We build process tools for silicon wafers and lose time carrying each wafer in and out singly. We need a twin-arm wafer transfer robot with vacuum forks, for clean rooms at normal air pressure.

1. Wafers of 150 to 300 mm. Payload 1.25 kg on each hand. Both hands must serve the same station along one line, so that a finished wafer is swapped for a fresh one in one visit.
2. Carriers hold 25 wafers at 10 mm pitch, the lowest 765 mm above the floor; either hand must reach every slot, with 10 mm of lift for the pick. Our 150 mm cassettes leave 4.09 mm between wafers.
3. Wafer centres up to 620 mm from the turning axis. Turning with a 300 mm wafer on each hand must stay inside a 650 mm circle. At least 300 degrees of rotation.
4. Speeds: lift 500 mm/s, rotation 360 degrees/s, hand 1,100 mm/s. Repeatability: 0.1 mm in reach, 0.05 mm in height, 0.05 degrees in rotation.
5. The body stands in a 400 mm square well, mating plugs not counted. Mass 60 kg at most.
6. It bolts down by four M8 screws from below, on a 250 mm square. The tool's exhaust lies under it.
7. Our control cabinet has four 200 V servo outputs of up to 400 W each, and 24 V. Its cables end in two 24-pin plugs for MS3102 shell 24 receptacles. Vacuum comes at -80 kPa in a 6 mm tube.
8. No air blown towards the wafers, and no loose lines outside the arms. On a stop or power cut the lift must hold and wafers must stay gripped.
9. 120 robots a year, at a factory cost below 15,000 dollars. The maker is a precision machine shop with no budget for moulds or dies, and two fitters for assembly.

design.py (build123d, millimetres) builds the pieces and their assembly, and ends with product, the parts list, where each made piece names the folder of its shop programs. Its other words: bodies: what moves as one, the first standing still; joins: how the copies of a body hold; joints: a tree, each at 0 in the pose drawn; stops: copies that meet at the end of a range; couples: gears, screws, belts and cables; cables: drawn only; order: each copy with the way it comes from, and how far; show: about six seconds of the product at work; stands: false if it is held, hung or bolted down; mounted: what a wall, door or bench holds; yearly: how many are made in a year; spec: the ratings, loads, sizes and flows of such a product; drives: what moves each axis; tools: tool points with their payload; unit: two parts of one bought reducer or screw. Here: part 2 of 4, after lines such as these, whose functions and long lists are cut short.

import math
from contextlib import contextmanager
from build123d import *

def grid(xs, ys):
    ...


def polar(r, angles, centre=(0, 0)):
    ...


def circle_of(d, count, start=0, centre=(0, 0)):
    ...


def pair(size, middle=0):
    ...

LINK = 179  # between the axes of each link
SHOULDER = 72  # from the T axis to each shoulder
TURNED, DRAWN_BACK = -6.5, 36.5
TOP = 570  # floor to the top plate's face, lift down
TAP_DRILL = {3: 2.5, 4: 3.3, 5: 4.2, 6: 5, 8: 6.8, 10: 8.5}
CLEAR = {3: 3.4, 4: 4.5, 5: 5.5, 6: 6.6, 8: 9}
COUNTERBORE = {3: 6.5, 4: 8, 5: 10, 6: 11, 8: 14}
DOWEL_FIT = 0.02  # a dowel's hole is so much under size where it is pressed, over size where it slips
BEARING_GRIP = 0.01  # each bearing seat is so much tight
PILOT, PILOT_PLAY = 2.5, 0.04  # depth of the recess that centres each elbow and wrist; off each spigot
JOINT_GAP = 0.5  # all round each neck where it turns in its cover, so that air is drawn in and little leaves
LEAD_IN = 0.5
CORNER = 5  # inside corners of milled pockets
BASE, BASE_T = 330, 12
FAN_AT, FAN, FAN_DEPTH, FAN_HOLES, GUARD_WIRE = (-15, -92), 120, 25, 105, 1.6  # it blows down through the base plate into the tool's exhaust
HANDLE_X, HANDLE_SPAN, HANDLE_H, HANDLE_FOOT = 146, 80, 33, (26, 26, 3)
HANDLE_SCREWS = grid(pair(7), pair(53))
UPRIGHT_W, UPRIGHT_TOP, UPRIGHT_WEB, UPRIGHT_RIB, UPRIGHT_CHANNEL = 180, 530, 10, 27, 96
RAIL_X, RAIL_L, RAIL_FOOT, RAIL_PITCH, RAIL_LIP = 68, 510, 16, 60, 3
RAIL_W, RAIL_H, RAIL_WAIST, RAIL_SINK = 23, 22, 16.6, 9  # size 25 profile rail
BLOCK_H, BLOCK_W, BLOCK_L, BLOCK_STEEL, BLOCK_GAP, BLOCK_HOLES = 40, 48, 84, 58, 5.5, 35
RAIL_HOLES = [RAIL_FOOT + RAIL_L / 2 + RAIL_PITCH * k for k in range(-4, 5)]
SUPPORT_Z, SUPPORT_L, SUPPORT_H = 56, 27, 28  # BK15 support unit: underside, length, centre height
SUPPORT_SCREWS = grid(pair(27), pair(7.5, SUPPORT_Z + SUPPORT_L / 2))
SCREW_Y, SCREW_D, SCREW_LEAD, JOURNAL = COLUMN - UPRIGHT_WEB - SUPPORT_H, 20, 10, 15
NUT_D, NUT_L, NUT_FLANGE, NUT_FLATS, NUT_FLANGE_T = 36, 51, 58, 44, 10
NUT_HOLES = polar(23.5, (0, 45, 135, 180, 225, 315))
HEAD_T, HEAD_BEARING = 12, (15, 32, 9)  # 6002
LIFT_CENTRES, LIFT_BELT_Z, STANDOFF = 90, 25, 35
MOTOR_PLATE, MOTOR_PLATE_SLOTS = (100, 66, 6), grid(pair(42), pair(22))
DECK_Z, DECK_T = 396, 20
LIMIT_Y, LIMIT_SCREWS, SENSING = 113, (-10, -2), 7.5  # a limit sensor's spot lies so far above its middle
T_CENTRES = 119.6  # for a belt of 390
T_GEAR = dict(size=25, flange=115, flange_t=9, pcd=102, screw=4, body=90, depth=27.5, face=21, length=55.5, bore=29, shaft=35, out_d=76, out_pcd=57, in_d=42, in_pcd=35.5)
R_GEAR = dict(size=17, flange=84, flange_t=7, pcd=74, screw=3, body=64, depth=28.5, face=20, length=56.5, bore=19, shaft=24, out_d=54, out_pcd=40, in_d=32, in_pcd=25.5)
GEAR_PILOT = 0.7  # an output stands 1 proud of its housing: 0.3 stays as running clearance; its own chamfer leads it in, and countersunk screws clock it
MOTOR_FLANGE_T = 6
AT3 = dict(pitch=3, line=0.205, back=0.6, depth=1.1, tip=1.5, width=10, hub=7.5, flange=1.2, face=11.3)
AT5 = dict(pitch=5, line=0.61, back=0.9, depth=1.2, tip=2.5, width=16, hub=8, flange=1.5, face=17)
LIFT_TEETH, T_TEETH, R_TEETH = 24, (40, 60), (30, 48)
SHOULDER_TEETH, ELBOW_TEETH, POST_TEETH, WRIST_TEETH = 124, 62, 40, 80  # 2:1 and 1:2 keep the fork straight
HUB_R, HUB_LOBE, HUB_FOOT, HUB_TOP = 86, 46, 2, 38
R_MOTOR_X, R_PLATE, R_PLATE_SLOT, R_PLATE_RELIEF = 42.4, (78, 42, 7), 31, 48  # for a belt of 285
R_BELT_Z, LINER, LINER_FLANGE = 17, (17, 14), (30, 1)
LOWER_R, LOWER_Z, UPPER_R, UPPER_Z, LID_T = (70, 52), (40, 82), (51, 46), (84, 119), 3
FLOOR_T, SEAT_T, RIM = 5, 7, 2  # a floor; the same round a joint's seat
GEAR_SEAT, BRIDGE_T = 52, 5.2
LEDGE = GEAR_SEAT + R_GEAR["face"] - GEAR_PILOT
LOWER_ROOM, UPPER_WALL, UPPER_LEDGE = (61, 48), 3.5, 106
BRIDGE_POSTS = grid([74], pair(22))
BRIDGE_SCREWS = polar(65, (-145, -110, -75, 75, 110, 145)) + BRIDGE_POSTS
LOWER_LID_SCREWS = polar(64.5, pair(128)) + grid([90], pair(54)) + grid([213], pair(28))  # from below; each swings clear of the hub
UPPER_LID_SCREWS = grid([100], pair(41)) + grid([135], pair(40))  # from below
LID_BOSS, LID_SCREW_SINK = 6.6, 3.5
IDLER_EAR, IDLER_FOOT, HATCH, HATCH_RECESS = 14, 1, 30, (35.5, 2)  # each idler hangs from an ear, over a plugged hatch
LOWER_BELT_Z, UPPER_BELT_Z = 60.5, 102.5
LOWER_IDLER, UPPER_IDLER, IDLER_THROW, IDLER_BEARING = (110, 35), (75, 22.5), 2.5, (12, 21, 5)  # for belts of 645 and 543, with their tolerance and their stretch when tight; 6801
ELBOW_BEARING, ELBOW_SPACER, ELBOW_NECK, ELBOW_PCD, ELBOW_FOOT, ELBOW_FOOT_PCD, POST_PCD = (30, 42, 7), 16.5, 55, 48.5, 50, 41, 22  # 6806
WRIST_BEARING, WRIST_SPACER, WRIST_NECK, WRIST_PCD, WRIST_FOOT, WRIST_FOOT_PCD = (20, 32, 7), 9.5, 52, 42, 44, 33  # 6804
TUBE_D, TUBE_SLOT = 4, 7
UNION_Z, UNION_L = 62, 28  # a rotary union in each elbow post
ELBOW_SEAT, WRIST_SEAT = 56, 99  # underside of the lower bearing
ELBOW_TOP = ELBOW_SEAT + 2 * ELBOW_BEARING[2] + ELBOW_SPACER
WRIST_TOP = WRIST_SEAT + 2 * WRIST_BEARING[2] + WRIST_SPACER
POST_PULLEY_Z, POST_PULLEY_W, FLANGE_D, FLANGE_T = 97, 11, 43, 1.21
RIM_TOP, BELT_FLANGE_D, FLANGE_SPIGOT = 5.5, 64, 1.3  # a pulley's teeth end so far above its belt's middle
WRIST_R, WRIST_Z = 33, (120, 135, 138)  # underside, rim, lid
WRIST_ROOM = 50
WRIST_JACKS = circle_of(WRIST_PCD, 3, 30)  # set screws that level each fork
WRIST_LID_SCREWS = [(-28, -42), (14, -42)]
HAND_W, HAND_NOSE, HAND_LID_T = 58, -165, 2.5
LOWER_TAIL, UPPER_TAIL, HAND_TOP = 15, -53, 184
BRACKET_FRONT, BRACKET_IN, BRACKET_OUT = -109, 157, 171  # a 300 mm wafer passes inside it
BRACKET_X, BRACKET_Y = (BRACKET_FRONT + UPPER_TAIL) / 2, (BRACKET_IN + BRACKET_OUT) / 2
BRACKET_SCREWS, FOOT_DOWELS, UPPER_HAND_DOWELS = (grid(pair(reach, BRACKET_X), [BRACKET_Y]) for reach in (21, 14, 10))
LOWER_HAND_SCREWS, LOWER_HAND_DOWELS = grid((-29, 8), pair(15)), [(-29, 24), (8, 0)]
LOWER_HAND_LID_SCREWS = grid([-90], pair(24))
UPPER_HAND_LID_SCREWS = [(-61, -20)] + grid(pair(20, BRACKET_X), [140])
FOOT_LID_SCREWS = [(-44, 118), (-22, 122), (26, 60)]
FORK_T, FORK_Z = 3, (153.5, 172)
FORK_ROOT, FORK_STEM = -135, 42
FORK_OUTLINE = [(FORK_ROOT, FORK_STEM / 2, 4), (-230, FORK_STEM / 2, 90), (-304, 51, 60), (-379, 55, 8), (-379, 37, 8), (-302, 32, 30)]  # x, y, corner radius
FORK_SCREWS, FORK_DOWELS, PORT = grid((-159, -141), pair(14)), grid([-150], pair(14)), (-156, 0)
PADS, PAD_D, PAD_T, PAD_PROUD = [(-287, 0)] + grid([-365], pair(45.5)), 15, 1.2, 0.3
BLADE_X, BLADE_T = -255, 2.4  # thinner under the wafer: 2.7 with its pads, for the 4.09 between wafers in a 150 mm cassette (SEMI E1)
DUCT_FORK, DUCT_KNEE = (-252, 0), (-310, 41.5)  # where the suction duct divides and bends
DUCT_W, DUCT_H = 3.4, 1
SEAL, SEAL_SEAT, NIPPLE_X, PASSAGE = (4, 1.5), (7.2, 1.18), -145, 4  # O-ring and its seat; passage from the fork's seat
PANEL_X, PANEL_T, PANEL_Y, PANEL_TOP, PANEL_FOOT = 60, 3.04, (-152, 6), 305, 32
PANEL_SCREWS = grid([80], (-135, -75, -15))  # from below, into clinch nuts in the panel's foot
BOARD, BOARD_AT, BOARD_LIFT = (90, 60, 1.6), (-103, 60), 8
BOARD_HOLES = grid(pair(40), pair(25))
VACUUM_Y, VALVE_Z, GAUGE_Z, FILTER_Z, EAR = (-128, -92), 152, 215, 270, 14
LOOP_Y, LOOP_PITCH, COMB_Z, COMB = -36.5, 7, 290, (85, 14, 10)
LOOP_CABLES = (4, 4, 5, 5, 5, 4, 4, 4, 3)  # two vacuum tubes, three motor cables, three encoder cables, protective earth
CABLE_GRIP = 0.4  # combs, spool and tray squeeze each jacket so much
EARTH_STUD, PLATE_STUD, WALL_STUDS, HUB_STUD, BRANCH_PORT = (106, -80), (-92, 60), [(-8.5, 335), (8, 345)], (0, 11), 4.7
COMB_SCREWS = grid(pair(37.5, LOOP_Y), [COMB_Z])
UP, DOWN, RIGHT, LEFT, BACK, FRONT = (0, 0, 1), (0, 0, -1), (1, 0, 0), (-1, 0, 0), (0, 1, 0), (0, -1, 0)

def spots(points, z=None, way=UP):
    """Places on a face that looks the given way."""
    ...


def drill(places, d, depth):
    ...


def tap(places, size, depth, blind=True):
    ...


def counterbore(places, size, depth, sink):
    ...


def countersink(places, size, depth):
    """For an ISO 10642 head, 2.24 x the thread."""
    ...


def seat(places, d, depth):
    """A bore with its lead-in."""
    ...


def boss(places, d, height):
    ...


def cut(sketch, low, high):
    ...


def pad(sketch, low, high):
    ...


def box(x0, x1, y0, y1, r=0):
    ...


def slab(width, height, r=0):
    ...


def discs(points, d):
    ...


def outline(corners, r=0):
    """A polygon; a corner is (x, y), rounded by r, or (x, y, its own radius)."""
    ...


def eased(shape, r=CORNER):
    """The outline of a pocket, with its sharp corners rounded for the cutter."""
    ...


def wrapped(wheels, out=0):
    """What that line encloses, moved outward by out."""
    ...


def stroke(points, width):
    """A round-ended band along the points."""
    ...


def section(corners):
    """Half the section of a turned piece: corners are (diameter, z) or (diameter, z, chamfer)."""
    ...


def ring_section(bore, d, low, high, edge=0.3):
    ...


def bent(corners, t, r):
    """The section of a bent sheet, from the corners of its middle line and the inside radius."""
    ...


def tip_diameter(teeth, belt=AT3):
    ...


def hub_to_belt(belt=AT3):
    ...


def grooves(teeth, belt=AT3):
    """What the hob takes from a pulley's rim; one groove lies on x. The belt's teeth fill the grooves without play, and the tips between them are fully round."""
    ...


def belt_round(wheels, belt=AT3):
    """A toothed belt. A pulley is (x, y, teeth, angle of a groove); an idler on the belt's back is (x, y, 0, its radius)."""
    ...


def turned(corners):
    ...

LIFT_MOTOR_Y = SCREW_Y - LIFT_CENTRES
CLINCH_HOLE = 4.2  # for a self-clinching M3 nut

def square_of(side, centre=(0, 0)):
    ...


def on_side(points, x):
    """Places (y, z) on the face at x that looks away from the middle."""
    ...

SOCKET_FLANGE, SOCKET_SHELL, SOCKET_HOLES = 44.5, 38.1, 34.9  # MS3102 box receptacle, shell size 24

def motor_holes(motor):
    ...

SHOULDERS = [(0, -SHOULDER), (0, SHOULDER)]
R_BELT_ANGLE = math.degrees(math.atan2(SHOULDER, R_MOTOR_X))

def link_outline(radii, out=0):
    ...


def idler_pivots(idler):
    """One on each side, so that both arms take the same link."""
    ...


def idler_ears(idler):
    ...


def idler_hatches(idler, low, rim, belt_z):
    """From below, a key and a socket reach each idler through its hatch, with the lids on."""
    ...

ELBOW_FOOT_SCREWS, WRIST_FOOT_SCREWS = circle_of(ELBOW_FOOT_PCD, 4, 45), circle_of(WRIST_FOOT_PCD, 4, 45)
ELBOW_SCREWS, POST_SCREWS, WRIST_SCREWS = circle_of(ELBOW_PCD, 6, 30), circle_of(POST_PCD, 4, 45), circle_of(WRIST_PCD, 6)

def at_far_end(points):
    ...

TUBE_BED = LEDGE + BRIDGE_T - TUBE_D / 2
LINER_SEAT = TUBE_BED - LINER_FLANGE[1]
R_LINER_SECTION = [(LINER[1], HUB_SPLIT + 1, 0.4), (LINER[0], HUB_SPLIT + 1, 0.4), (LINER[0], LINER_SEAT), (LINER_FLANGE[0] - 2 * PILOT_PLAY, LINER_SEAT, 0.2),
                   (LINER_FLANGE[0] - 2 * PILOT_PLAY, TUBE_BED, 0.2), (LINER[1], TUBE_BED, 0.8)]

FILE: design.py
def make_bridge():
    """Joins the reducer's output to the lower link; the vacuum tube lies in its groove."""
    top = LEDGE + BRIDGE_T
    r = LOWER_R[0] - RIM - PILOT_PLAY
    with BuildPart() as part:
        pad(wrapped([(0, 0, r), (*BRIDGE_POSTS[0], 8), (*BRIDGE_POSTS[1], 8)]), LEDGE, top)
        drill(spots([(0, 0)], LEDGE, DOWN), R_GEAR["out_d"] + PILOT_PLAY, GEAR_PILOT)
        drill(spots([(0, 0)], top), R_GEAR["shaft"] + 2, BRIDGE_T)
        drill(spots([(0, 0)], top), LINER_FLANGE[0], top - LINER_SEAT)
        cut(box(0, 90, *pair(TUBE_SLOT / 2)), TUBE_BED, top)
        for x, y in LOWER_LID_SCREWS[:2]:
            cut(stroke([(x, y), (2 * x, 2 * y)], LID_BOSS + 1), LEDGE, top)
        drill(spots(BRIDGE_SCREWS, top), CLEAR[3], BRIDGE_T)
        countersink(spots(R_OUTPUT_SCREWS, top), 3, BRIDGE_T)
    return part.part


def make_r_liner():
    """Hangs from the bridge; it covers the whole of the reducer's spinning bore, and its end, for the vacuum tube."""
    return turned(R_LINER_SECTION)


R_OUTPUT_SCREWS = polar(R_GEAR["out_pcd"] / 2, range(30, 331, 30))


def link_lid(radii, top, ledge, screws, hole):
    with BuildPart() as part:
        pad(link_outline(radii), top - LID_T, top)
        chamfer(part.edges().group_by(Axis.Z)[-1], 0.8)
        boss(spots(screws, ledge), LID_BOSS, top - LID_T - ledge)
        drill(spots([(LINK, 0)], top), hole + 2 * JOINT_GAP, LID_T)
        tap(spots(screws, ledge, DOWN), 3, 8)
    return part.part


def make_lower_lid():
    return link_lid(LOWER_R, LOWER_Z[1], LEDGE, LOWER_LID_SCREWS, ELBOW_NECK)


def make_upper_lid():
    return link_lid(UPPER_R, UPPER_Z[1], UPPER_LEDGE, UPPER_LID_SCREWS, WRIST_NECK)


def make_upper_link():
    low, rim = UPPER_Z[0], UPPER_Z[1] - LID_T
    floor, room = low + FLOOR_T, link_outline(UPPER_R, -UPPER_WALL) - idler_ears(UPPER_IDLER)
    with BuildPart() as part:
        pad(link_outline(UPPER_R), low, rim)
        cut(eased(room), UPPER_LEDGE, rim)
        cut(eased(room - discs(UPPER_LID_SCREWS, 10)), floor, UPPER_LEDGE)
        boss(spots([(0, 0)], floor), ELBOW_NECK + 7, SEAT_T - FLOOR_T)
        drill(spots([(0, 0)], low + SEAT_T), ELBOW_BEARING[1] - 3.5, SEAT_T)
        seat(spots([(0, 0)], low, DOWN), ELBOW_NECK, PILOT)
        drill(spots([(LINK, 0)], floor), WRIST_FOOT, 1)
        drill(spots(ELBOW_SCREWS, low + SEAT_T), CLEAR[3], SEAT_T)
        idler_hatches(UPPER_IDLER, low, rim, UPPER_BELT_Z)
        countersink(spots(at_far_end(WRIST_FOOT_SCREWS), low, DOWN), 4, FLOOR_T)
        counterbore(spots(UPPER_LID_SCREWS, low, DOWN), 3, UPPER_LEDGE - low, LID_SCREW_SINK)
    return part.part


ELBOW_BASE, WRIST_BASE = LOWER_Z[0] + FLOOR_T - 1, UPPER_Z[0] + FLOOR_T - 1
POST_BORE, CLAMP_GAP = 13, 0.5  # the post ends short, so that its clamp bears on the inner rings and their spacer
ELBOW_POST = [(POST_BORE, ELBOW_BASE, LEAD_IN), (ELBOW_FOOT - PILOT_PLAY, ELBOW_BASE, 0.3), (ELBOW_FOOT - PILOT_PLAY, ELBOW_SEAT - 3, LEAD_IN), (33.5, ELBOW_SEAT - 3), (33.5, ELBOW_SEAT),
              (ELBOW_BEARING[0] + BEARING_GRIP, ELBOW_SEAT), (ELBOW_BEARING[0] + BEARING_GRIP, ELBOW_TOP - CLAMP_GAP, LEAD_IN), (POST_BORE, ELBOW_TOP - CLAMP_GAP, LEAD_IN)]
WRIST_THREAD, WRIST_RELIEF = 6, 18.4  # M20 x 1
WRIST_POST = [(POST_BORE, WRIST_BASE, LEAD_IN), (WRIST_FOOT - PILOT_PLAY, WRIST_BASE, 0.3), (WRIST_FOOT - PILOT_PLAY, WRIST_SEAT - 2.7, LEAD_IN), (23.5, WRIST_SEAT - 2.7), (23.5, WRIST_SEAT),
              (WRIST_BEARING[0] + BEARING_GRIP, WRIST_SEAT), (WRIST_BEARING[0] + BEARING_GRIP, WRIST_TOP - 2), (WRIST_RELIEF, WRIST_TOP - 2), (WRIST_RELIEF, WRIST_TOP), (WRIST_BEARING[0], WRIST_TOP), (WRIST_BEARING[0], WRIST_TOP + WRIST_THREAD, 0.7),
              (POST_BORE, WRIST_TOP + WRIST_THREAD, LEAD_IN)]


def make_elbow_post():
    with BuildPart() as part:
        revolve(section(ELBOW_POST), Axis.Z)
        cut(box(-ELBOW_FOOT, 0, *pair(TUBE_SLOT / 2)), ELBOW_BASE, ELBOW_BASE + TUBE_SLOT)  # the vacuum tube enters
        tap(spots(ELBOW_FOOT_SCREWS, ELBOW_BASE, DOWN), 4, ELBOW_POST[2][1] - ELBOW_BASE, blind=False)
        tap(spots(POST_SCREWS, ELBOW_TOP - CLAMP_GAP), 3, 9)
    return part.part


def make_wrist_post():
    with BuildPart() as part:
        revolve(section(WRIST_POST), Axis.Z)
        cut(box(-WRIST_FOOT, 0, *pair(TUBE_SLOT / 2)), WRIST_BASE, WRIST_BASE + TUBE_SLOT)  # the vacuum tube enters
        tap(spots(WRIST_FOOT_SCREWS, WRIST_BASE, DOWN), 4, WRIST_POST[2][1] - WRIST_BASE, blind=False)
    return part.part


def joint_pulley_section(teeth, bearing, low, belt_z, neck, top, spigot=0):
    """Toothed below, a neck above, and both bearings in one bore, on a lip; the spigot takes a belt flange."""
    tip, bore, lip, neck = tip_diameter(teeth), bearing[1] - BEARING_GRIP, bearing[1] - 3.5, neck - PILOT_PLAY
    foot = [(neck, low - 2, 0.3), (neck, low - 2 + spigot), (tip, low - 2 + spigot)] if spigot else [(tip, low - 2, 0.3)]
    return [(lip, low - 2, 0.3), *foot, (tip, belt_z + RIM_TOP), (neck, belt_z + RIM_TOP), (neck, top, 0.3), (bore, top, LEAD_IN), (bore, low), (lip, low)]


ELBOW_PULLEY = joint_pulley_section(ELBOW_TEETH, ELBOW_BEARING, ELBOW_SEAT, LOWER_BELT_Z, ELBOW_NECK, ELBOW_TOP, FLANGE_SPIGOT)
WRIST_PULLEY = joint_pulley_section(WRIST_TEETH, WRIST_BEARING, WRIST_SEAT, UPPER_BELT_Z, WRIST_NECK, WRIST_TOP)


def joint_pulley(corners, teeth, screws, belt_z, top):
    """Its six screws fall a third of a tooth apart: with the play of the holes, that sets the fork straight."""
    with BuildPart() as part:
        revolve(section(corners), Axis.Z)
        cut(grooves(teeth), corners[0][1], belt_z + RIM_TOP)
        tap(spots(screws, top), 3, 7)
    return part.part


def make_elbow_pulley():
    return joint_pulley(ELBOW_PULLEY, ELBOW_TEETH, ELBOW_SCREWS, LOWER_BELT_Z, ELBOW_TOP)


def make_wrist_pulley():
    return joint_pulley(WRIST_PULLEY, WRIST_TEETH, WRIST_SCREWS, UPPER_BELT_Z, WRIST_TOP)


def make_belt_flange():
    """One on each side of the elbow pulley's teeth keeps the lower belt at its height."""
    with BuildPart() as part:
        pad(discs([(0, 0)], BELT_FLANGE_D), 0, FLANGE_T)
        drill(spots([(0, 0)], FLANGE_T), ELBOW_NECK + 0.2, FLANGE_T)
    return part.part


ELBOW_SPACER_SECTION = ring_section(ELBOW_BEARING[1] - 3.5, ELBOW_BEARING[1] - 2 * PILOT_PLAY, 0, ELBOW_SPACER)
WRIST_SPACER_SECTION = ring_section(WRIST_BEARING[1] - 3.5, WRIST_BEARING[1] - 2 * PILOT_PLAY, 0, WRIST_SPACER)
# Each inner spacer is faced shorter than the outer by its pair's measured play, which sets the preload; equal here
ELBOW_INNER_SECTION = ring_section(ELBOW_BEARING[0] + 0.1, ELBOW_BEARING[0] + 3.5, 0, ELBOW_SPACER)
WRIST_INNER_SECTION = ring_section(WRIST_BEARING[0] + 0.1, WRIST_BEARING[0] + 3.5, 0, WRIST_SPACER)


def make_elbow_inner_spacer():
    return turned(ELBOW_INNER_SECTION)


def make_wrist_inner_spacer():
    return turned(WRIST_INNER_SECTION)


def make_elbow_spacer():
    return turned(ELBOW_SPACER_SECTION)


def make_wrist_spacer():
    return turned(WRIST_SPACER_SECTION)


CLAMP_BORE, CLAMP_PILOT = 11, POST_BORE - PILOT_PLAY
ELBOW_CLAMP = [(CLAMP_BORE, ELBOW_TOP - 2, 0.3), (CLAMP_PILOT, ELBOW_TOP - 2, 0.3), (CLAMP_PILOT, ELBOW_TOP), (33.5, ELBOW_TOP, 0.3), (33.5, POST_PULLEY_Z - 1.5), (FLANGE_D, POST_PULLEY_Z - 1.5, 0.3),
               (FLANGE_D, POST_PULLEY_Z, 0.3), (CLAMP_PILOT, POST_PULLEY_Z), (CLAMP_PILOT, POST_PULLEY_Z + 3, 0.3), (CLAMP_BORE, POST_PULLEY_Z + 3, 0.3)]
LINER_BORE, LINER_D, LINER_COLLAR, POST_TOP = 9, CLAMP_BORE - 0.1, POST_BORE - 0.1, POST_PULLEY_Z + POST_PULLEY_W
ELBOW_LINER = [(LINER_BORE, ELBOW_TOP - 2, 0.3), (LINER_D, ELBOW_TOP - 2, 0.2), (LINER_D, POST_PULLEY_Z + 3), (LINER_COLLAR, POST_PULLEY_Z + 3), (LINER_COLLAR, POST_TOP - 0.1), (LINER_D, POST_TOP - 0.1),
               (LINER_D, POST_TOP + 1.3), (LINER_BORE, POST_TOP + 1.3, LEAD_IN)]
POST_PULLEY = [(POST_BORE, 0, 0.3), (tip_diameter(POST_TEETH), 0), (tip_diameter(POST_TEETH), POST_PULLEY_W, 0.3), (POST_BORE, POST_PULLEY_W, 0.3)]


def make_elbow_clamp():
    """Clamps the elbow's inner rings, and carries the post pulley on its flange."""
    with BuildPart() as part:
        revolve(section(ELBOW_CLAMP), Axis.Z)
        drill(spots(POST_SCREWS, POST_PULLEY_Z), CLEAR[3], POST_PULLEY_Z - ELBOW_TOP)
    return part.part


def make_elbow_liner():
    """The vacuum tube turns in it; its collar lies between the clamp and the pulley's flange."""
    return turned(ELBOW_LINER)


def make_post_pulley():
    """Fixed to the lower link, inside the upper one."""
    with BuildPart() as part:
        revolve(section(POST_PULLEY), Axis.Z)
        cut(grooves(POST_TEETH), 0, POST_PULLEY_W)
        drill(spots(POST_SCREWS, POST_PULLEY_W), CLEAR[3], POST_PULLEY_W)
    return part.part


def make_pulley_flange():
    with BuildPart() as part:
        pad(discs([(0, 0)], FLANGE_D), 0, FLANGE_T)
        drill(spots([(0, 0)], FLANGE_T), CLAMP_BORE + 0.5, FLANGE_T)
        drill(spots(POST_SCREWS, FLANGE_T), CLEAR[3], FLANGE_T)
    return part.part


ECCENTRIC_SEAT = IDLER_FOOT + 2 * IDLER_BEARING[2]
ECCENTRIC_H, ECCENTRIC_D, ECCENTRIC_NECK, ECCENTRIC_FLATS = ECCENTRIC_SEAT + 3, 18, 14.6, 16
ECCENTRIC = [(0, 0), (IDLER_BEARING[0] + BEARING_GRIP, 0, 0.3), (IDLER_BEARING[0] + BEARING_GRIP, ECCENTRIC_SEAT), (ECCENTRIC_NECK, ECCENTRIC_SEAT),
             (ECCENTRIC_NECK, ECCENTRIC_SEAT + 0.5), (ECCENTRIC_D, ECCENTRIC_SEAT + 0.5), (ECCENTRIC_D, ECCENTRIC_H, 0.3), (0, ECCENTRIC_H)]


def make_idler_eccentric():
    """Turned by its flats to tighten the belt, then clamped by its screw."""
    with BuildPart() as part:
        revolve(section(ECCENTRIC), Axis.Z)
        for side in (-1, 1):
            cut(box(-10, 10, side * ECCENTRIC_FLATS / 2, side * 10), ECCENTRIC_H - 2, ECCENTRIC_H)
        drill(spots([(IDLER_THROW, 0)], ECCENTRIC_H), 4.3, ECCENTRIC_H)
    return part.part


# ======== Hands

def wrist_seat(wrist):
    """Where a wrist plate sits on its pulley, levelled by three set screws."""
    low, floor = WRIST_Z[0], WRIST_Z[0] + SEAT_T
    seat(spots([wrist], low, DOWN), WRIST_NECK, PILOT)
    drill(spots([wrist], floor), WRIST_BEARING[1] - 3, SEAT_T)
    drill(spots(circle_of(WRIST_PCD, 6, 0, wrist), floor), CLEAR[3], SEAT_T)
    tap(spots([(wrist[0] + x, wrist[1] + y) for x, y in WRIST_JACKS], floor), 3, SEAT_T - PILOT, blind=False)


def wrist_plate_outline():
    return wrapped([(*SHOULDERS[0], WRIST_R), (LOWER_TAIL - 8, HAND_W / 2 - 8, 8), (-32, HAND_W / 2 - 5, 5)])


WRIST_LID_Y = -HAND_W / 2 - 0.2


def make_wrist_plate():
    """Carries the lower hand on the middle line."""
    low, rim, top = WRIST_Z
    with BuildPart() as part:
        pad(wrist_plate_outline(), low, top)
        cut(box(-50, 50, -150, WRIST_LID_Y), rim, top)
        cut(eased(discs(SHOULDERS[:1], WRIST_ROOM) + box(-20, 2, -SHOULDER, 8) + box(-31, 2, -8, 8)), low + SEAT_T, top)
        wrist_seat(SHOULDERS[0])
        counterbore(spots(LOWER_HAND_SCREWS, low, DOWN), 4, top - low, 4.5)
        drill(spots(LOWER_HAND_DOWELS, top), 3 - DOWEL_FIT, 5)
        tap(spots(WRIST_LID_SCREWS, rim), 3, 6)
    return part.part


def make_wrist_lid():
    """Comes off beside the lower hand, so that the fork is aimed and levelled while it is on."""
    _, rim, top = WRIST_Z
    with BuildPart() as part:
        pad(wrist_plate_outline() & box(-50, 50, -150, WRIST_LID_Y - 0.2), rim, top)
        countersink(spots(WRIST_LID_SCREWS, top), 3, LID_T)
    return part.part


def bracket_foot_outline():
    return wrapped([(*SHOULDERS[1], WRIST_R), (UPPER_TAIL - 2, BRACKET_OUT - 2, 2), (BRACKET_FRONT + 2, BRACKET_OUT - 2, 2), (BRACKET_FRONT + 2, BRACKET_IN - 4, 2)])


FOOT_WAY = [SHOULDERS[1], (BRACKET_X, 136), (BRACKET_X, BRACKET_Y - 2)]


def make_bracket_foot():
    """The lower leg of the C that carries the upper hand."""
    low, rim, top = WRIST_Z
    with BuildPart() as part:
        pad(bracket_foot_outline(), low, top)
        cut(box(-150, 50, 0, BRACKET_IN), rim, top)
        cut(discs(SHOULDERS[1:], WRIST_ROOM) + stroke(FOOT_WAY, 12), low + SEAT_T, top)
        wrist_seat(SHOULDERS[1])
        counterbore(spots(BRACKET_SCREWS, low, DOWN), 4, top - low, 4)
        drill(spots(FOOT_DOWELS, top), 3 - DOWEL_FIT, 5)
        tap(spots(FOOT_LID_SCREWS, rim), 3, 6)
    return part.part


def make_foot_lid():
    _, rim, top = WRIST_Z
    with BuildPart() as part:
        pad(bracket_foot_outline() & box(-150, 50, 0, BRACKET_IN - 0.2), rim, top)
        countersink(spots(FOOT_LID_SCREWS, top), 3, LID_T)
    return part.part


def make_bracket_post():
    low, high = WRIST_Z[2], FORK_Z[1]
    with BuildPart() as part:
        pad(box(BRACKET_FRONT, UPPER_TAIL, BRACKET_IN, BRACKET_OUT, 2), low, high)
        drill(spots([(BRACKET_X, BRACKET_Y)], high), 9, high - low)
        drill(spots(BRACKET_SCREWS, high), CLEAR[4], high - low)
        drill(spots(UPPER_HAND_DOWELS, high) + spots(FOOT_DOWELS, low, DOWN), 3 + DOWEL_FIT, 5)
    return part.part


def fork_seat(z, way, face):
    """The fork's root lies on z and looks that way, flush with the housing's face; its port leads to the nipple."""
    sense = way[2]
    cut(box(HAND_NOSE - 10, FORK_ROOT + 0.5, *pair(FORK_STEM / 2 + 0.3), 3.5), *sorted((z, face)))
    tap(spots(FORK_SCREWS, z, way), 3, 5.2)
    drill(spots(FORK_DOWELS, z, way), 3 - DOWEL_FIT, 6)
    drill(spots([PORT], z, way), *SEAL_SEAT)
    drill(spots([PORT], z, way), 2, PASSAGE)
    mouth = spots([(HAND_NOSE, 0)], z - sense * PASSAGE, LEFT)
    drill(mouth, TAP_DRILL[3], NIPPLE_X - HAND_NOSE)
    tap(mouth, 3, 5)


def lower_hand_outline():
    half = HAND_W / 2
    return outline([(HAND_NOSE, -half, 2), (LOWER_TAIL, -half, 8), (LOWER_TAIL, half, 8), (HAND_NOSE, half, 2)])


def upper_hand_outline(reach=BRACKET_OUT):
    half = HAND_W / 2
    return outline([(HAND_NOSE, -half), (UPPER_TAIL, -half), (UPPER_TAIL, reach), (BRACKET_FRONT, reach), (BRACKET_FRONT, half, 3.5), (HAND_NOSE, half)], 2)


def make_lower_hand():
    low, high = WRIST_Z[2], FORK_Z[0] + FORK_T
    with BuildPart() as part:
        pad(lower_hand_outline(), low, high)
        fork_seat(FORK_Z[0], UP, high)
        cut(box(-128, -40, -19, 19, CORNER), low + 3, high)
        cut(box(NIPPLE_X, -100, -8, 8, CORNER), low + 3, high)
        cut(box(-52, -2, -8, 8, CORNER), low, high)
        tap(spots(LOWER_HAND_SCREWS, low, DOWN), 4, 8)
        drill(spots(LOWER_HAND_DOWELS, low, DOWN), 3 + DOWEL_FIT, 5)
        tap(spots(LOWER_HAND_LID_SCREWS, high), 3, 8.5)
    return part.part


def make_upper_hand():
    """The hand's housing and the upper leg of the C in one."""
    low = FORK_Z[1]
    with BuildPart() as part:
        pad(upper_hand_outline(), low, HAND_TOP)
        fork_seat(low + FORK_T, DOWN, low)
        cut(box(-128, -69, -17, 17, CORNER) + box(NIPPLE_X, -100, -8, 8, CORNER) + stroke([(BRACKET_X, 0), FOOT_WAY[-1]], 12), low, HAND_TOP - 2)
        tap(spots(BRACKET_SCREWS, low, DOWN), 4, 8.1)
        drill(spots(UPPER_HAND_DOWELS, low, DOWN), 3 - DOWEL_FIT, 5)
        tap(spots(UPPER_HAND_LID_SCREWS, low, DOWN), 3, 8.1)
    return part.part


def hand_lid(shape, inner, way, screws):
    """Clamps the fork's root, and seals the port's other end."""
    outer = inner + way[2] * HAND_LID_T
    with BuildPart() as part:
        pad(shape, *sorted((inner, outer)))
        countersink(spots(FORK_SCREWS + screws, outer, way), 3, HAND_LID_T)
        drill(spots([PORT], inner, (0, 0, -way[2])), *SEAL_SEAT)
    return part.part


def make_lower_hand_lid():
    return hand_lid(lower_hand_outline(), FORK_Z[0] + FORK_T, UP, LOWER_HAND_LID_SCREWS)


def make_upper_hand_lid():
    return hand_lid(upper_hand_outline(BRACKET_IN - 0.2), FORK_Z[1], DOWN, UPPER_HAND_LID_SCREWS)


PAD_SEAT = FORK_T + PAD_PROUD - PAD_T


def make_fork():
    """A bought ceramic blade, with its suction duct fired in: from the port to all three pads."""
    branches = [stroke([DUCT_FORK, (DUCT_KNEE[0], math.copysign(DUCT_KNEE[1], y)), (x, y)], DUCT_W) for x, y in PADS[1:]]
    with BuildPart() as part:
        pad(outline(FORK_OUTLINE + [(x, -y, r) for x, y, r in FORK_OUTLINE[::-1]]), 0, FORK_T)
        cut(box(2 * BLADE_X, BLADE_X, -100, 100), 0, FORK_T - BLADE_T)
        cut(stroke([PORT, PADS[0]], DUCT_W) + branches, PAD_SEAT - DUCT_H, PAD_SEAT)
        drill(spots(PADS, FORK_T), PAD_D + 0.1, FORK_T - PAD_SEAT)
        drill(spots([PORT], FORK_T), 2.5, FORK_T)
        drill(spots(FORK_SCREWS, FORK_T), CLEAR[3], FORK_T)
        drill(spots(FORK_DOWELS, FORK_T), 3 + DOWEL_FIT, FORK_T)
    return part.part


PAD = [(2.5, 0), (PAD_D, 0), (PAD_D, PAD_T, 0.2), (PAD_D - 3, PAD_T), (PAD_D - 3, PAD_T - PAD_PROUD), (2.5, PAD_T - PAD_PROUD)]


def make_suction_pad():
    return turned(PAD)


# ======== Electrics

PANEL_MIDDLE = PANEL_X + PANEL_T / 2
PANEL = [(PANEL_MIDDLE, PANEL_TOP), (PANEL_MIDDLE, BASE_T + PANEL_T / 2), (PANEL_X + PANEL_FOOT, BASE_T + PANEL_T / 2)]
BOARD_POSTS = [(BOARD_AT[0] + x, BOARD_AT[1] + y) for x, y in BOARD_HOLES]
EAR_SCREWS = [(y + ear, z) for y in VACUUM_Y for z in (VALVE_Z, GAUGE_Z - 20, FILTER_Z) for ear in pair(EAR)]


def make_service_panel():
    with BuildPart() as part:
        extrude(Plane.XZ.offset(-PANEL_Y[1]) * bent(PANEL, PANEL_T, PANEL_T), PANEL_Y[1] - PANEL_Y[0], dir=FRONT)
        drill(spots(PANEL_SCREWS, BASE_T + PANEL_T), CLINCH_HOLE, PANEL_T)
        tap(on_side(BOARD_POSTS + EAR_SCREWS + COMB_SCREWS, PANEL_X + PANEL_T), 3, PANEL_T, blind=False)
    return part.part


def loop_offset(k):
    return LOOP_PITCH * (k - (len(LOOP_CABLES) - 1) / 2)


def make_cable_comb():
    """Clamps the cables side by side at each end of the lift's hanging loop."""
    length, width, t = COMB
    with BuildPart() as part:
        pad(slab(length, width), 0, t)
        for k, d in enumerate(LOOP_CABLES):
            cut(box(*pair(d / 2 + 0.1, loop_offset(k)), *pair(width)), 0, d - CABLE_GRIP)
        drill(spots([(y - LOOP_Y, 0) for y, _ in COMB_SCREWS], t), CLEAR[3], t)
    return part.part


def make_junction_board():
    with BuildPart() as part:
        pad(slab(*BOARD[:2]), 0, BOARD[2])
        drill(spots(BOARD_HOLES, BOARD[2]), 3.2, BOARD[2])
    return part.part


# ======== Bought parts

HEAD_D = {3: 5.5, 4: 7, 5: 8.5, 6: 10, 8: 13, 10: 16}
KEY = {3: 2.5, 4: 3, 5: 4, 6: 5, 8: 6, 10: 8}
SCREWS = {"Cap screw": "ISO4762", "Button screw": "ISO7380", "Countersunk screw": "ISO10642", "Set screw": "ISO4026"}


def hexagon(flats):
    with BuildSketch() as sketch:
        RegularPolygon(flats / 2, 6, major_radius=False)
    return sketch.sketch


def make_screw(kind, d, length):
    shank = [(0, -length), (d, -length, 0.1 * d)]
    head, key, depth = {
        "Cap screw": ([(d, 0), (HEAD_D[d], 0), (HEAD_D[d], d, 0.1 * d), (0, d)], KEY[d], 0.55 * d),
        "Button screw": ([(d, 0), (1.9 * d, 0), (1.9 * d, 0.1 * d), (1.55 * d, 0.37 * d), (0.9 * d, 0.55 * d), (0, 0.55 * d)], 0.62 * d, 0.35 * d),
        "Flanged screw": ([(d, 0), (2.3 * d, 0), (2.3 * d, 0.2 * d), (1.7 * d, 0.2 * d), (1.4 * d, 0.42 * d), (0.9 * d, 0.55 * d), (0, 0.55 * d)], 0.62 * d, 0.35 * d),
        "Countersunk screw": ([(d, -0.62 * d), (2.24 * d, 0), (0, 0)], 0.62 * d, 0.4 * d),
        "Set screw": ([(d, 0), (0, 0)], d / 2, 0.5 * d)}[kind]
    with BuildPart() as part:
        revolve(section(shank + head), Axis.Z)
        cut(hexagon(key), head[-1][1] - depth, head[-1][1])
    return part.part


def make_nut(d, flats, height):
    with BuildPart() as part:
        pad(hexagon(flats), 0, height)
        drill(spots([(0, 0)], height), d, height)
    return part.part


def make_stop_nut(d, flats, height):
    """With its nylon ring."""
    with BuildPart() as part:
        pad(hexagon(flats), 0, 0.8 * d)
        boss(spots([(0, 0)], 0), flats - 0.4, height)
        drill(spots([(0, 0)], height), d, height)
    return part.part


def make_dowel(d, length):
    return turned([(0, 0), (d, 0, 0.1 * d), (d, length, 0.1 * d), (0, length)])


def make_clinch_nut():
    return turned([(3, -0.9), (CLINCH_HOLE, -0.9), (CLINCH_HOLE, 0), (6.3, 0), (6.3, 1.5), (3, 1.5)])


def make_ring(bore, d, t):
    return turned([(bore, 0), (d, 0), (d, t), (bore, t)])


def make_standoff(d, flats, height, stud):
    with BuildPart() as part:
        pad(hexagon(flats), 0, height)
        boss(spots([(0, 0)], -stud), d, stud)
        drill(spots([(0, 0)], height), d, 2 * d)
    return part.part


def make_inner_ring(bore, d, width):
    return turned(ring_section(bore, bore + 0.32 * (d - bore), 0, width))


def make_outer_ring(bore, d, width):
    """With its balls and shields."""
    inside, land = bore + 0.32 * (d - bore) + 0.4, d - 0.32 * (d - bore)
    return turned([(inside, 0.3), (land, 0.3), (land, 0), (d, 0, 0.3), (d, width, 0.3), (land, width), (land, width - 0.3), (inside, width - 0.3)])


def make_idler_bearing():
    return turned(ring_section(*IDLER_BEARING[:2], 0, IDLER_BEARING[2]))


def make_lock_nut(bore, face, d, height):
    with BuildPart() as part:
        revolve(section([(bore, 0), (face, 0), (d, 1), (d, height, 0.3), (bore, height)]), Axis.Z)
        with PolarLocations(d / 2, 4):
            Box(3, 4, 2 * height, mode=Mode.SUBTRACT)
    return part.part


def make_circlip():
    with BuildPart() as part:
        revolve(section([(14.3, 0), (18.5, 0), (18.5, 1), (14.3, 1)]), Axis.Z)
        cut(box(0, 12, -1, 1), 0, 1)
    return part.part


def make_o_ring():
    with BuildPart() as part:
        Torus(sum(SEAL) / 2, SEAL[1] / 2)
    return part.part


def make_bumper(d, height, thread):
    return turned([(0, -8), (thread, -8, 0.4), (thread, 0), (d, 0), (d, height, 2), (0, height)])


def make_hatch_plug():
    """The head's underside is z = 0."""
    return turned([(0, 0), (HATCH - 5, 0), (HATCH - 5, -5), (HATCH + 0.4, -5, 1), (HATCH + 0.4, 0), (35, 0), (35, 1.5, 0.3), (0, 1.5)])


def make_rotary_union():
    """A push-in port at each end; the upper one swivels. One piece here"""
    return turned([(TUBE_D, 0), (POST_BORE - 0.1, 0, 0.5), (POST_BORE - 0.1, 20, 0.5), (8, 20), (8, UNION_L, 0.3), (TUBE_D, UNION_L), (TUBE_D, UNION_L - 10), (2.5, UNION_L - 10), (2.5, 10), (TUBE_D, 10)])


def make_nipple():
    return turned([(1.6, -5), (2.46, -5, 0.2), (2.46, 0), (4.6, 0), (4.6, 1.5), (2.6, 1.5), (2.6, 4), (3.3, 4), (2.3, 7), (1.6, 7)])


def make_handle():
    width, length, t = HANDLE_FOOT
    with BuildPart() as part:
        with BuildLine(Plane.YZ) as bow:
            EllipticalCenterArc((0, t - 1), HANDLE_SPAN / 2, HANDLE_H - t - 4, start_angle=0, arc_size=180)
        with BuildSketch(Plane((0, HANDLE_SPAN / 2, t - 1))):
            Ellipse(8.5, 5)
        sweep(path=bow.line)
        for side in (-1, 1):
            pad(box(*pair(width / 2), side * 33, side * (33 + length), 5), 0, t)
        drill(spots(HANDLE_SCREWS, t), CLEAR[4], t)
    return part.part


def rail_section(play=0):
    w, n, h = RAIL_W / 2 + play, RAIL_WAIST / 2 + play, RAIL_H
    half = [(w, 0), (w, 0.45 * h), (n, 0.58 * h), (n, 0.68 * h), (w, 0.8 * h), (w, h - 1 + play), (w - 1, h + play)]
    return Plane.YZ * outline(half + [(-y, z) for y, z in half[::-1]])


def make_rail():
    with BuildPart() as part:
        extrude(rail_section(), RAIL_L / 2, both=True)
        places = spots([(z - RAIL_FOOT - RAIL_L / 2, 0) for z in RAIL_HOLES], RAIL_H)
        drill(places, 7, RAIL_H)
        drill(places, COUNTERBORE[6], RAIL_SINK)
    return part.part


def make_guide_block():
    with BuildPart() as part:
        pad(slab(BLOCK_STEEL, BLOCK_W), BLOCK_GAP, BLOCK_H)
        pad(slab(BLOCK_L, BLOCK_W - 1.5), BLOCK_GAP, BLOCK_H - 2)
        extrude(rail_section(0.1), BLOCK_L / 2, both=True, mode=Mode.SUBTRACT)
        drill(spots(square_of(BLOCK_HOLES), BLOCK_H), 6, 8)
    return part.part


SCREW_FOOT, SCREW_SHOULDER, SCREW_HEAD = LIFT_BELT_Z - 8, SUPPORT_Z + SUPPORT_L, UPRIGHT_TOP + 1
LIFT_HUB_END = LIFT_BELT_Z + hub_to_belt(AT5)

def make_ball_screw():
    groove = SCREW_HEAD + HEAD_BEARING[2]
    with BuildPart() as part:
        revolve(section([(0, SCREW_FOOT), (12, SCREW_FOOT, 0.5), (12, LIFT_HUB_END), (JOURNAL, LIFT_HUB_END, 0.5), (JOURNAL, SCREW_SHOULDER), (SCREW_D, SCREW_SHOULDER, 0.5), (SCREW_D, SCREW_HEAD, 0.5), (JOURNAL, SCREW_HEAD),
                         (JOURNAL, groove), (14.3, groove), (14.3, groove + 1.1), (JOURNAL, groove + 1.1), (JOURNAL, groove + 3, 0.5), (0, groove + 3)]), Axis.Z)
        pad(box(0, 7.5, -2, 2), SCREW_FOOT + 3, LIFT_HUB_END - 1)  # its key
    return part.part


def make_ball_nut():
    with BuildPart() as part:
        pad(discs([(0, 0)], NUT_FLANGE) & slab(NUT_FLANGE + 1, NUT_FLATS), -NUT_FLANGE_T, 0)
        revolve(section([(0, 0), (NUT_D, 0), (NUT_D, NUT_L - NUT_FLANGE_T, 0.8), (0, NUT_L - NUT_FLANGE_T)]), Axis.Z)
        drill(spots([(0, 0)], NUT_L), SCREW_D + 0.2, 2 * NUT_L)
        drill(spots(NUT_HOLES, 0), CLEAR[6], NUT_FLANGE_T)
    return part.part


def make_support_housing():
    with BuildPart() as part:
        pad(box(-35, 35, -10, SUPPORT_H) + box(-20, 20, -20, 0), 0, SUPPORT_L)
        drill(spots([(0, 0)], SUPPORT_L), 23.2, SUPPORT_L)
        counterbore(spots([(x, -10, z - SUPPORT_Z) for x, z in SUPPORT_SCREWS], way=FRONT), 6, SUPPORT_H + 10, 6.5)
    return part.part


def make_servo(motor):
    """The flange's face is z = 0; power and encoder sockets look along x."""
    side, length = motor["side"], motor["length"]
    a, b = side / 2, 0.25 * side
    with BuildPart() as part:
        pad(slab(side, side, 3), -MOTOR_FLANGE_T, 0)
        pad(outline([(a, -b), (a, b), (b, a), (-b, a), (-a, b), (-a, -b), (-b, -a), (b, -a)]) - discs(circle_of(motor["pcd"], 4, 45), 2.1 * motor["screw"]), 22 - length, -MOTOR_FLANGE_T)
        revolve(section([(0, -length), (side - 3, -length, 2), (side - 3, 22 - length), (0, 22 - length)]), Axis.Z)  # the encoder's cap
        boss(spots([(0, 0)], 0), motor["spigot"], 2.5)
        for z in socket_heights(motor):
            pad(box(a - 4, a + 6, -7, 7, 1), *pair(6, z))
        drill(spots([(0, 0)], 2.5), motor["shaft"] + 0.1, length - 20)
        drill(spots(motor_holes(motor), 0), CLEAR[motor["screw"]], MOTOR_FLANGE_T)
    return part.part


def socket_heights(motor):
    return 36 - motor["length"], 12 - motor["length"]


def make_servo_shaft(motor):
    d, key = motor["shaft"], motor["key"]
    with BuildPart() as part:
        revolve(section([(0, 22.6 - motor["length"]), (d, 22.6 - motor["length"]), (d, motor["out"], 0.5), (0, motor["out"])]), Axis.Z)
        pad(box(0, d / 2 + 0.4 * key, *pair(key / 2)), 9, motor["out"] - 1)
    return part.part


STOCK_PULLEYS = {"Screw pulley": (LIFT_TEETH, AT5, 12, 4, 27, 5), "Lift motor pulley": (LIFT_TEETH, AT5, 14, 5, 27, 5),
                 "T motor pulley": (T_TEETH[0], AT3, 14, 5, 28, 5), "R motor pulley": (R_TEETH[0], AT3, 8, 3, 20, 4)}


def make_motor_pulley(teeth, belt, bore, key, hub, set_screw):
    """The hub's end is z = 0; the keyway lies on x, the set screw on y."""
    hub_length, flange_t = belt["hub"], belt["flange"]
    low, high, tip = hub_length + flange_t, hub_length + flange_t + belt["face"], tip_diameter(teeth, belt)
    with BuildPart() as part:
        revolve(section([(bore, 0), (hub, 0), (hub, hub_length), (tip + 4.4, hub_length), (tip + 4.4, low), (tip, low), (tip, high), (tip + 4.4, high), (tip + 4.4, high + flange_t), (bore, high + flange_t)]), Axis.Z)
        cut(grooves(teeth, belt), low, high)
        cut(box(0, bore / 2 + 0.45 * key, *pair(key / 2)), 0, high + flange_t)
        drill(spots([(0, hub / 2)], hub_length / 2, BACK), set_screw, hub / 2)
    return part.part


def input_end(gear):
    return gear["face"] + 1 - gear["length"]


def make_gear_housing(gear):
    with BuildPart() as part:
        revolve(section([(gear["shaft"] + 0.2, -gear["depth"]), (gear["body"], -gear["depth"], 0.8), (gear["body"], 0), (gear["flange"], 0), (gear["flange"], gear["flange_t"]), (gear["body"], gear["flange_t"]),
                         (gear["body"], gear["face"] - 1, 0.8), (gear["out_d"] + 0.2, gear["face"] - 1), (gear["out_d"] + 0.2, 2), (gear["shaft"] + 0.2, 2)]), Axis.Z)
        drill(spots(circle_of(gear["pcd"], 12, 15), gear["flange_t"]), gear["screw"] + 0.5, gear["flange_t"])
    return part.part


def make_gear_output(gear):
    with BuildPart() as part:
        revolve(section(ring_section(gear["shaft"] + 0.9, gear["out_d"], 2.1, gear["face"], 0.3)), Axis.Z)
        drill(spots(circle_of(gear["out_pcd"], 12), gear["face"]), gear["screw"], 1.5 * gear["screw"])
    return part.part


def make_gear_input(gear):
    low, step, top = input_end(gear), -gear["depth"] - 0.4, gear["face"] + 1
    with BuildPart() as part:
        revolve(section([(gear["bore"], low), (gear["in_d"], low, 0.3), (gear["in_d"], step), (gear["shaft"], step), (gear["shaft"], top, 0.5), (gear["bore"], top)]), Axis.Z)
        drill(spots(circle_of(gear["in_pcd"], 6), low, DOWN), 3, 4.5)
    return part.part


def make_limit_sensor():
    with BuildPart() as part:
        pad(slab(14, 30, 1), 0, 7)
        counterbore(spots(grid([0], LIMIT_SCREWS), 7), 3, 7, 3)
    return part.part


def make_socket():
    with BuildPart() as part:
        pad(slab(SOCKET_FLANGE, SOCKET_FLANGE, 4), -3, 0)
        revolve(section([(0, -16), (SOCKET_SHELL - 3, -16), (SOCKET_SHELL - 3, 0), (SOCKET_SHELL, 0), (SOCKET_SHELL, 17, 0.8), (SOCKET_SHELL - 4, 17), (SOCKET_SHELL - 4, 6), (0, 6)]), Axis.Z)
        pad(box(-1.5, 1.5, SOCKET_SHELL / 2 - 3.5, SOCKET_SHELL / 2 - 1), 6, 16)  # the key
        drill(spots(square_of(SOCKET_HOLES), 0), 3.7, 3)
    return part.part


def make_inlet():
    with BuildPart() as part:
        pad(hexagon(17), 0, 4)
        revolve(section([(0, -14), (14, -14, 0.5), (14, 4), (11, 4), (11, 11), (0, 11)]), Axis.Z)
        drill(spots([(0, 0)], 11), 6, 25)
    return part.part


def make_vacuum_branch():
    """A plug-in Y: its stem stands on z = 0, its two ports look down."""
    with BuildPart() as part:
        pad(slab(19, 10, 4.5), -16, 0)
        boss(spots([(0, 0)], 0), 6, 10)
        drill(spots([(0, 0)], 10), 4, 16)
        drill(spots(grid(pair(BRANCH_PORT), [0]), -16, DOWN), TUBE_D, 12)
        cut(slab(2 * BRANCH_PORT, 3), -7, -4)
    return part.part


def make_earth_terminal():
    with BuildPart() as part:
        pad(discs([(0, 0)], 8) + box(-2, 2, 0, 12), 0, 0.8)
        pad(box(-2, 2, 7, 13), 0, 4)
        drill(spots([(0, 0)], 0.8), 4.3, 0.8)
    return part.part


def make_fan():
    """It blows down through z = 0."""
    with BuildPart() as part:
        pad(slab(FAN, FAN, 7), 0, FAN_DEPTH)
        drill(spots([(0, 0)], FAN_DEPTH), FAN - 4, FAN_DEPTH)
        boss(spots([(0, 0)], 0), 46, FAN_DEPTH - 1)
        for k in range(4):  # struts
            pad(Rot(0, 0, 90 * k) * box(10, FAN / 2 - 1, -2, 2), 0, 3)
        with Locations((0, 0, 14)), PolarLocations(37, 7):
            Box(36, 24, 1.5, rotation=(40, 0, 0))
        drill(spots(square_of(FAN_HOLES), FAN_DEPTH), 4.3, FAN_DEPTH)
    return part.part


def make_fan_guard():
    """Keeps the lift's cable loop out of the fan."""
    eyes = square_of(FAN_HOLES)
    with BuildPart() as part:
        pad(stroke(eyes[::3], GUARD_WIRE) + stroke(eyes[1:3], GUARD_WIRE) + discs(eyes, 9), 0, GUARD_WIRE)
        for d in range(26, FAN, 15):
            revolve(section(ring_section(d - GUARD_WIRE, d + GUARD_WIRE, GUARD_WIRE / 2, 2 * GUARD_WIRE, 0.4)), Axis.Z)
        drill(spots(eyes, GUARD_WIRE), CLEAR[4], GUARD_WIRE)
    return part.part


TUBE_AXIS = 13  # of the valves, pressure switches and filters, above the panel


def vacuum_unit(body, height, half_length, ears_at):
    """A unit in the vacuum line, on two ears, with a 4 mm push-in port at each end."""
    with BuildPart() as part:
        pad(body, 0, height)
        pad(box(*pair(EAR + 3.5), *pair(4.5, ears_at), 2), 0, 3)
        drill(spots(grid(pair(EAR), [ears_at]), 3), CLEAR[3], 3)
        for side, way in ((-1, FRONT), (1, BACK)):
            boss(spots([(0, side * half_length)], TUBE_AXIS, way), 9, 6)
        drill(spots([(0, half_length + 6)], TUBE_AXIS, BACK), TUBE_D, 2 * half_length + 12)
    return part.part


def make_valve():
    return vacuum_unit(slab(18, 48, 2), 26, 24, 0)


def make_pressure_switch():
    return vacuum_unit(slab(30, 31.5, 2), 30, 15.75, -20)


def make_filter():
    return vacuum_unit(slab(18, 32, 4), 22, 16, 0)


# ======== Where each copy goes, in the order of assembly

PLACES, BODIES, JOINS, STEPS = {}, {"frame": []}, [], [[]]


def way_of(place):
    return tuple(round(v, 6) for v in (Location((0, 0, 0), place.orientation) * Pos(0, 0, 1)).position)


def copy(piece, place, body):
    PLACES.setdefault(piece, []).append(place)
    BODIES.setdefault(body, []).append(name := f"{piece}-{len(PLACES[piece])}")
    return name


def put(names, way=UP, travel=60, **more):
    STEPS[-1].append({"put": names, **(more or {"from": way, "travel": travel})})
    return names


def fit(piece, places, body, way=UP, travel=60, join=None, **more):
    """Copies of a piece, put in one step; join is (copy, how)."""
    names = put([copy(piece, place, body) for place in (places if isinstance(places, list) else [places])], way, travel, **more)
    JOINS.extend([name, *join] for name in names if join)
    return names[0]


def screw(kind, d, length, frame, places, body, **more):
    places = [frame * place for place in places]
    return fit(f"{kind} screw M{d}x{length}", places, body, way_of(places[0]), length + 5, **more)


def dowel(d, length, frame, places, depth, body, host):
    """Pressed so deep into the face."""
    places = [frame * place * Pos(0, 0, -depth) for place in places]
    return fit(f"Dowel {d}x{length}", places, body, way_of(places[0]), length + 5, (host, "press"))


@contextmanager
def aside(group, way=UP, travel=100, **more):
    STEPS.append([])
    yield
    steps = STEPS.pop()
    STEPS[-1].append({"group": group, "steps": steps})
    put(["@" + group], way, travel, **more)


def servo(name, place, body, rotor, way, travel=60):
    return put([copy(name, place, body), copy(name + " shaft", place, rotor)], way, travel)


def reducer(name, place, out_place, in_place, bodies):
    return put([copy(f"{name} {part}", at, body) for part, at, body in zip(("housing", "output", "input"), (place, out_place, in_place), bodies)], UP, 60)


def motor_pulley(name, place, body, way):
    _, belt, bore, _, _, set_screw = STOCK_PULLEYS[name]
    fit(name, place, body, way, 35)
    screw("Set", set_screw, 5, place, spots([(0, bore / 2 + 5)], belt["hub"] / 2, BACK), body)


def bearing(name, place, inner, outer, way=UP):
    """inner and outer: (body, the copy that the ring sits on)."""
    rings = put([copy(f"{name} inner ring", place, inner[0]), copy(f"{name} outer ring", place, outer[0])], way, 45)
    JOINS.extend([ring, host, "press"] for ring, (_, host) in zip(rings, (inner, outer)) if host)


def idler(link, at, side, belt_z, body):
    place = link * Pos(at[0], side * at[1], belt_z + IDLER_BEARING[2] + IDLER_FOOT) * FLIP
    with aside(f"{body} idler", DOWN, 40):
        eccentric = fit("Idler eccentric", place, body)
        for z in (IDLER_BEARING[2], 0):
            fit("Idler bearing", place * Pos(0, 0, IDLER_FOOT + z), body, UP, 15, (eccentric, "press"))
    screw("Cap", 4, 20, place, spots([(IDLER_THROW, 0)], ECCENTRIC_H), body)


def hatch_plugs(frame, at, low, body, link):
    fit("Hatch plug", [frame * p for p in spots(idler_pivots(at), low + HATCH_RECESS[1], DOWN)], body, DOWN, 10, (link, "press"))


def earth_stud(place, body, kind="Cap", length=10):
    """The washer bites through the anodising."""
    fit("Serrated washer", place, body, way_of(place), 10)
    fit("Earth terminal", place * Pos(0, 0, 0.5), body, way_of(place), 10)
    screw(kind, 4, length, place, spots([(0, 0)], 1.3), body)


WORLD, FLIP = Pos(0, 0, 0), Rot(180, 0, 0)
TURRET = Pos(0, 0, TOP) * Rot(0, 0, TURNED)
HAND = TURRET * Pos(2 * LINK * math.sin(math.radians(DRAWN_BACK)), 0, 0)
SCREW_AXIS = Pos(0, SCREW_Y, 0)
LIFT_PLATE = Pos(0, LIFT_MOTOR_Y, BASE_T + STANDOFF)
LIFT_MOTOR_AT = LIFT_PLATE * Pos(0, 0, MOTOR_PLATE[2]) * FLIP
DECK = Pos(0, 0, DECK_Z)
T_PLATE = DECK * Pos(0, -T_CENTRES, -DECK_T - MOTOR_PLATE[2])
T_MOTOR_AT = T_PLATE * Pos(0, 0, MOTOR_PLATE[2]) * Rot(0, 180, 0)
T_BELT_Z = DECK_Z + input_end(T_GEAR) - 9
SIDES = {"R1": -1, "R2": 1}  # R1 carries the lower hand, R2 the upper


def facing_front(y):
    return Plane((0, y, 0), RIGHT, FRONT).location


def facing_right(x):
    return Plane.YZ.offset(x).location


def lower_frame(side):
    return TURRET * Pos(0, side * SHOULDER) * Rot(0, 0, side * (90 - DRAWN_BACK))


def upper_frame(side):
    return lower_frame(side) * Pos(LINK, 0) * Rot(0, 0, -2 * side * (90 - DRAWN_BACK))


def r_drive_frame(side):
    """At the motor; -x points to its shoulder."""
    return TURRET * Rot(0, 0, 90 + 90 * side) * Pos(R_MOTOR_X, 0) * Rot(0, 0, R_BELT_ANGLE)


def r_motor_frame(side):
    return r_drive_frame(side) * Pos(0, 0, HUB_FOOT - R_PLATE[2])


def make_lift_belt():
    return belt_round([(0, 0, LIFT_TEETH, 0), (0, -LIFT_CENTRES, LIFT_TEETH, 0)], AT5)


def make_t_belt():
    return belt_round([(0, 0, T_TEETH[1], 0), (0, -T_CENTRES, T_TEETH[0], 0)])


def make_r_belt():
    return belt_round([(0, 0, R_TEETH[0], 0), (-math.hypot(SHOULDER, R_MOTOR_X), 0, R_TEETH[1], 0)])


def make_lower_belt():
    """As it lies in R2; turned over, it serves R1."""
    angle = 90 - DRAWN_BACK
    return belt_round([(0, 0, SHOULDER_TEETH, -angle), (LINK, 0, ELBOW_TEETH, -2 * angle), (*LOWER_IDLER, 0, IDLER_BEARING[1] / 2)])


def make_upper_belt():
    angle = 90 - DRAWN_BACK
    return belt_round([(0, 0, POST_TEETH, 2 * angle), (LINK, 0, WRIST_TEETH, angle), (*UPPER_IDLER, 0, IDLER_BEARING[1] / 2)])
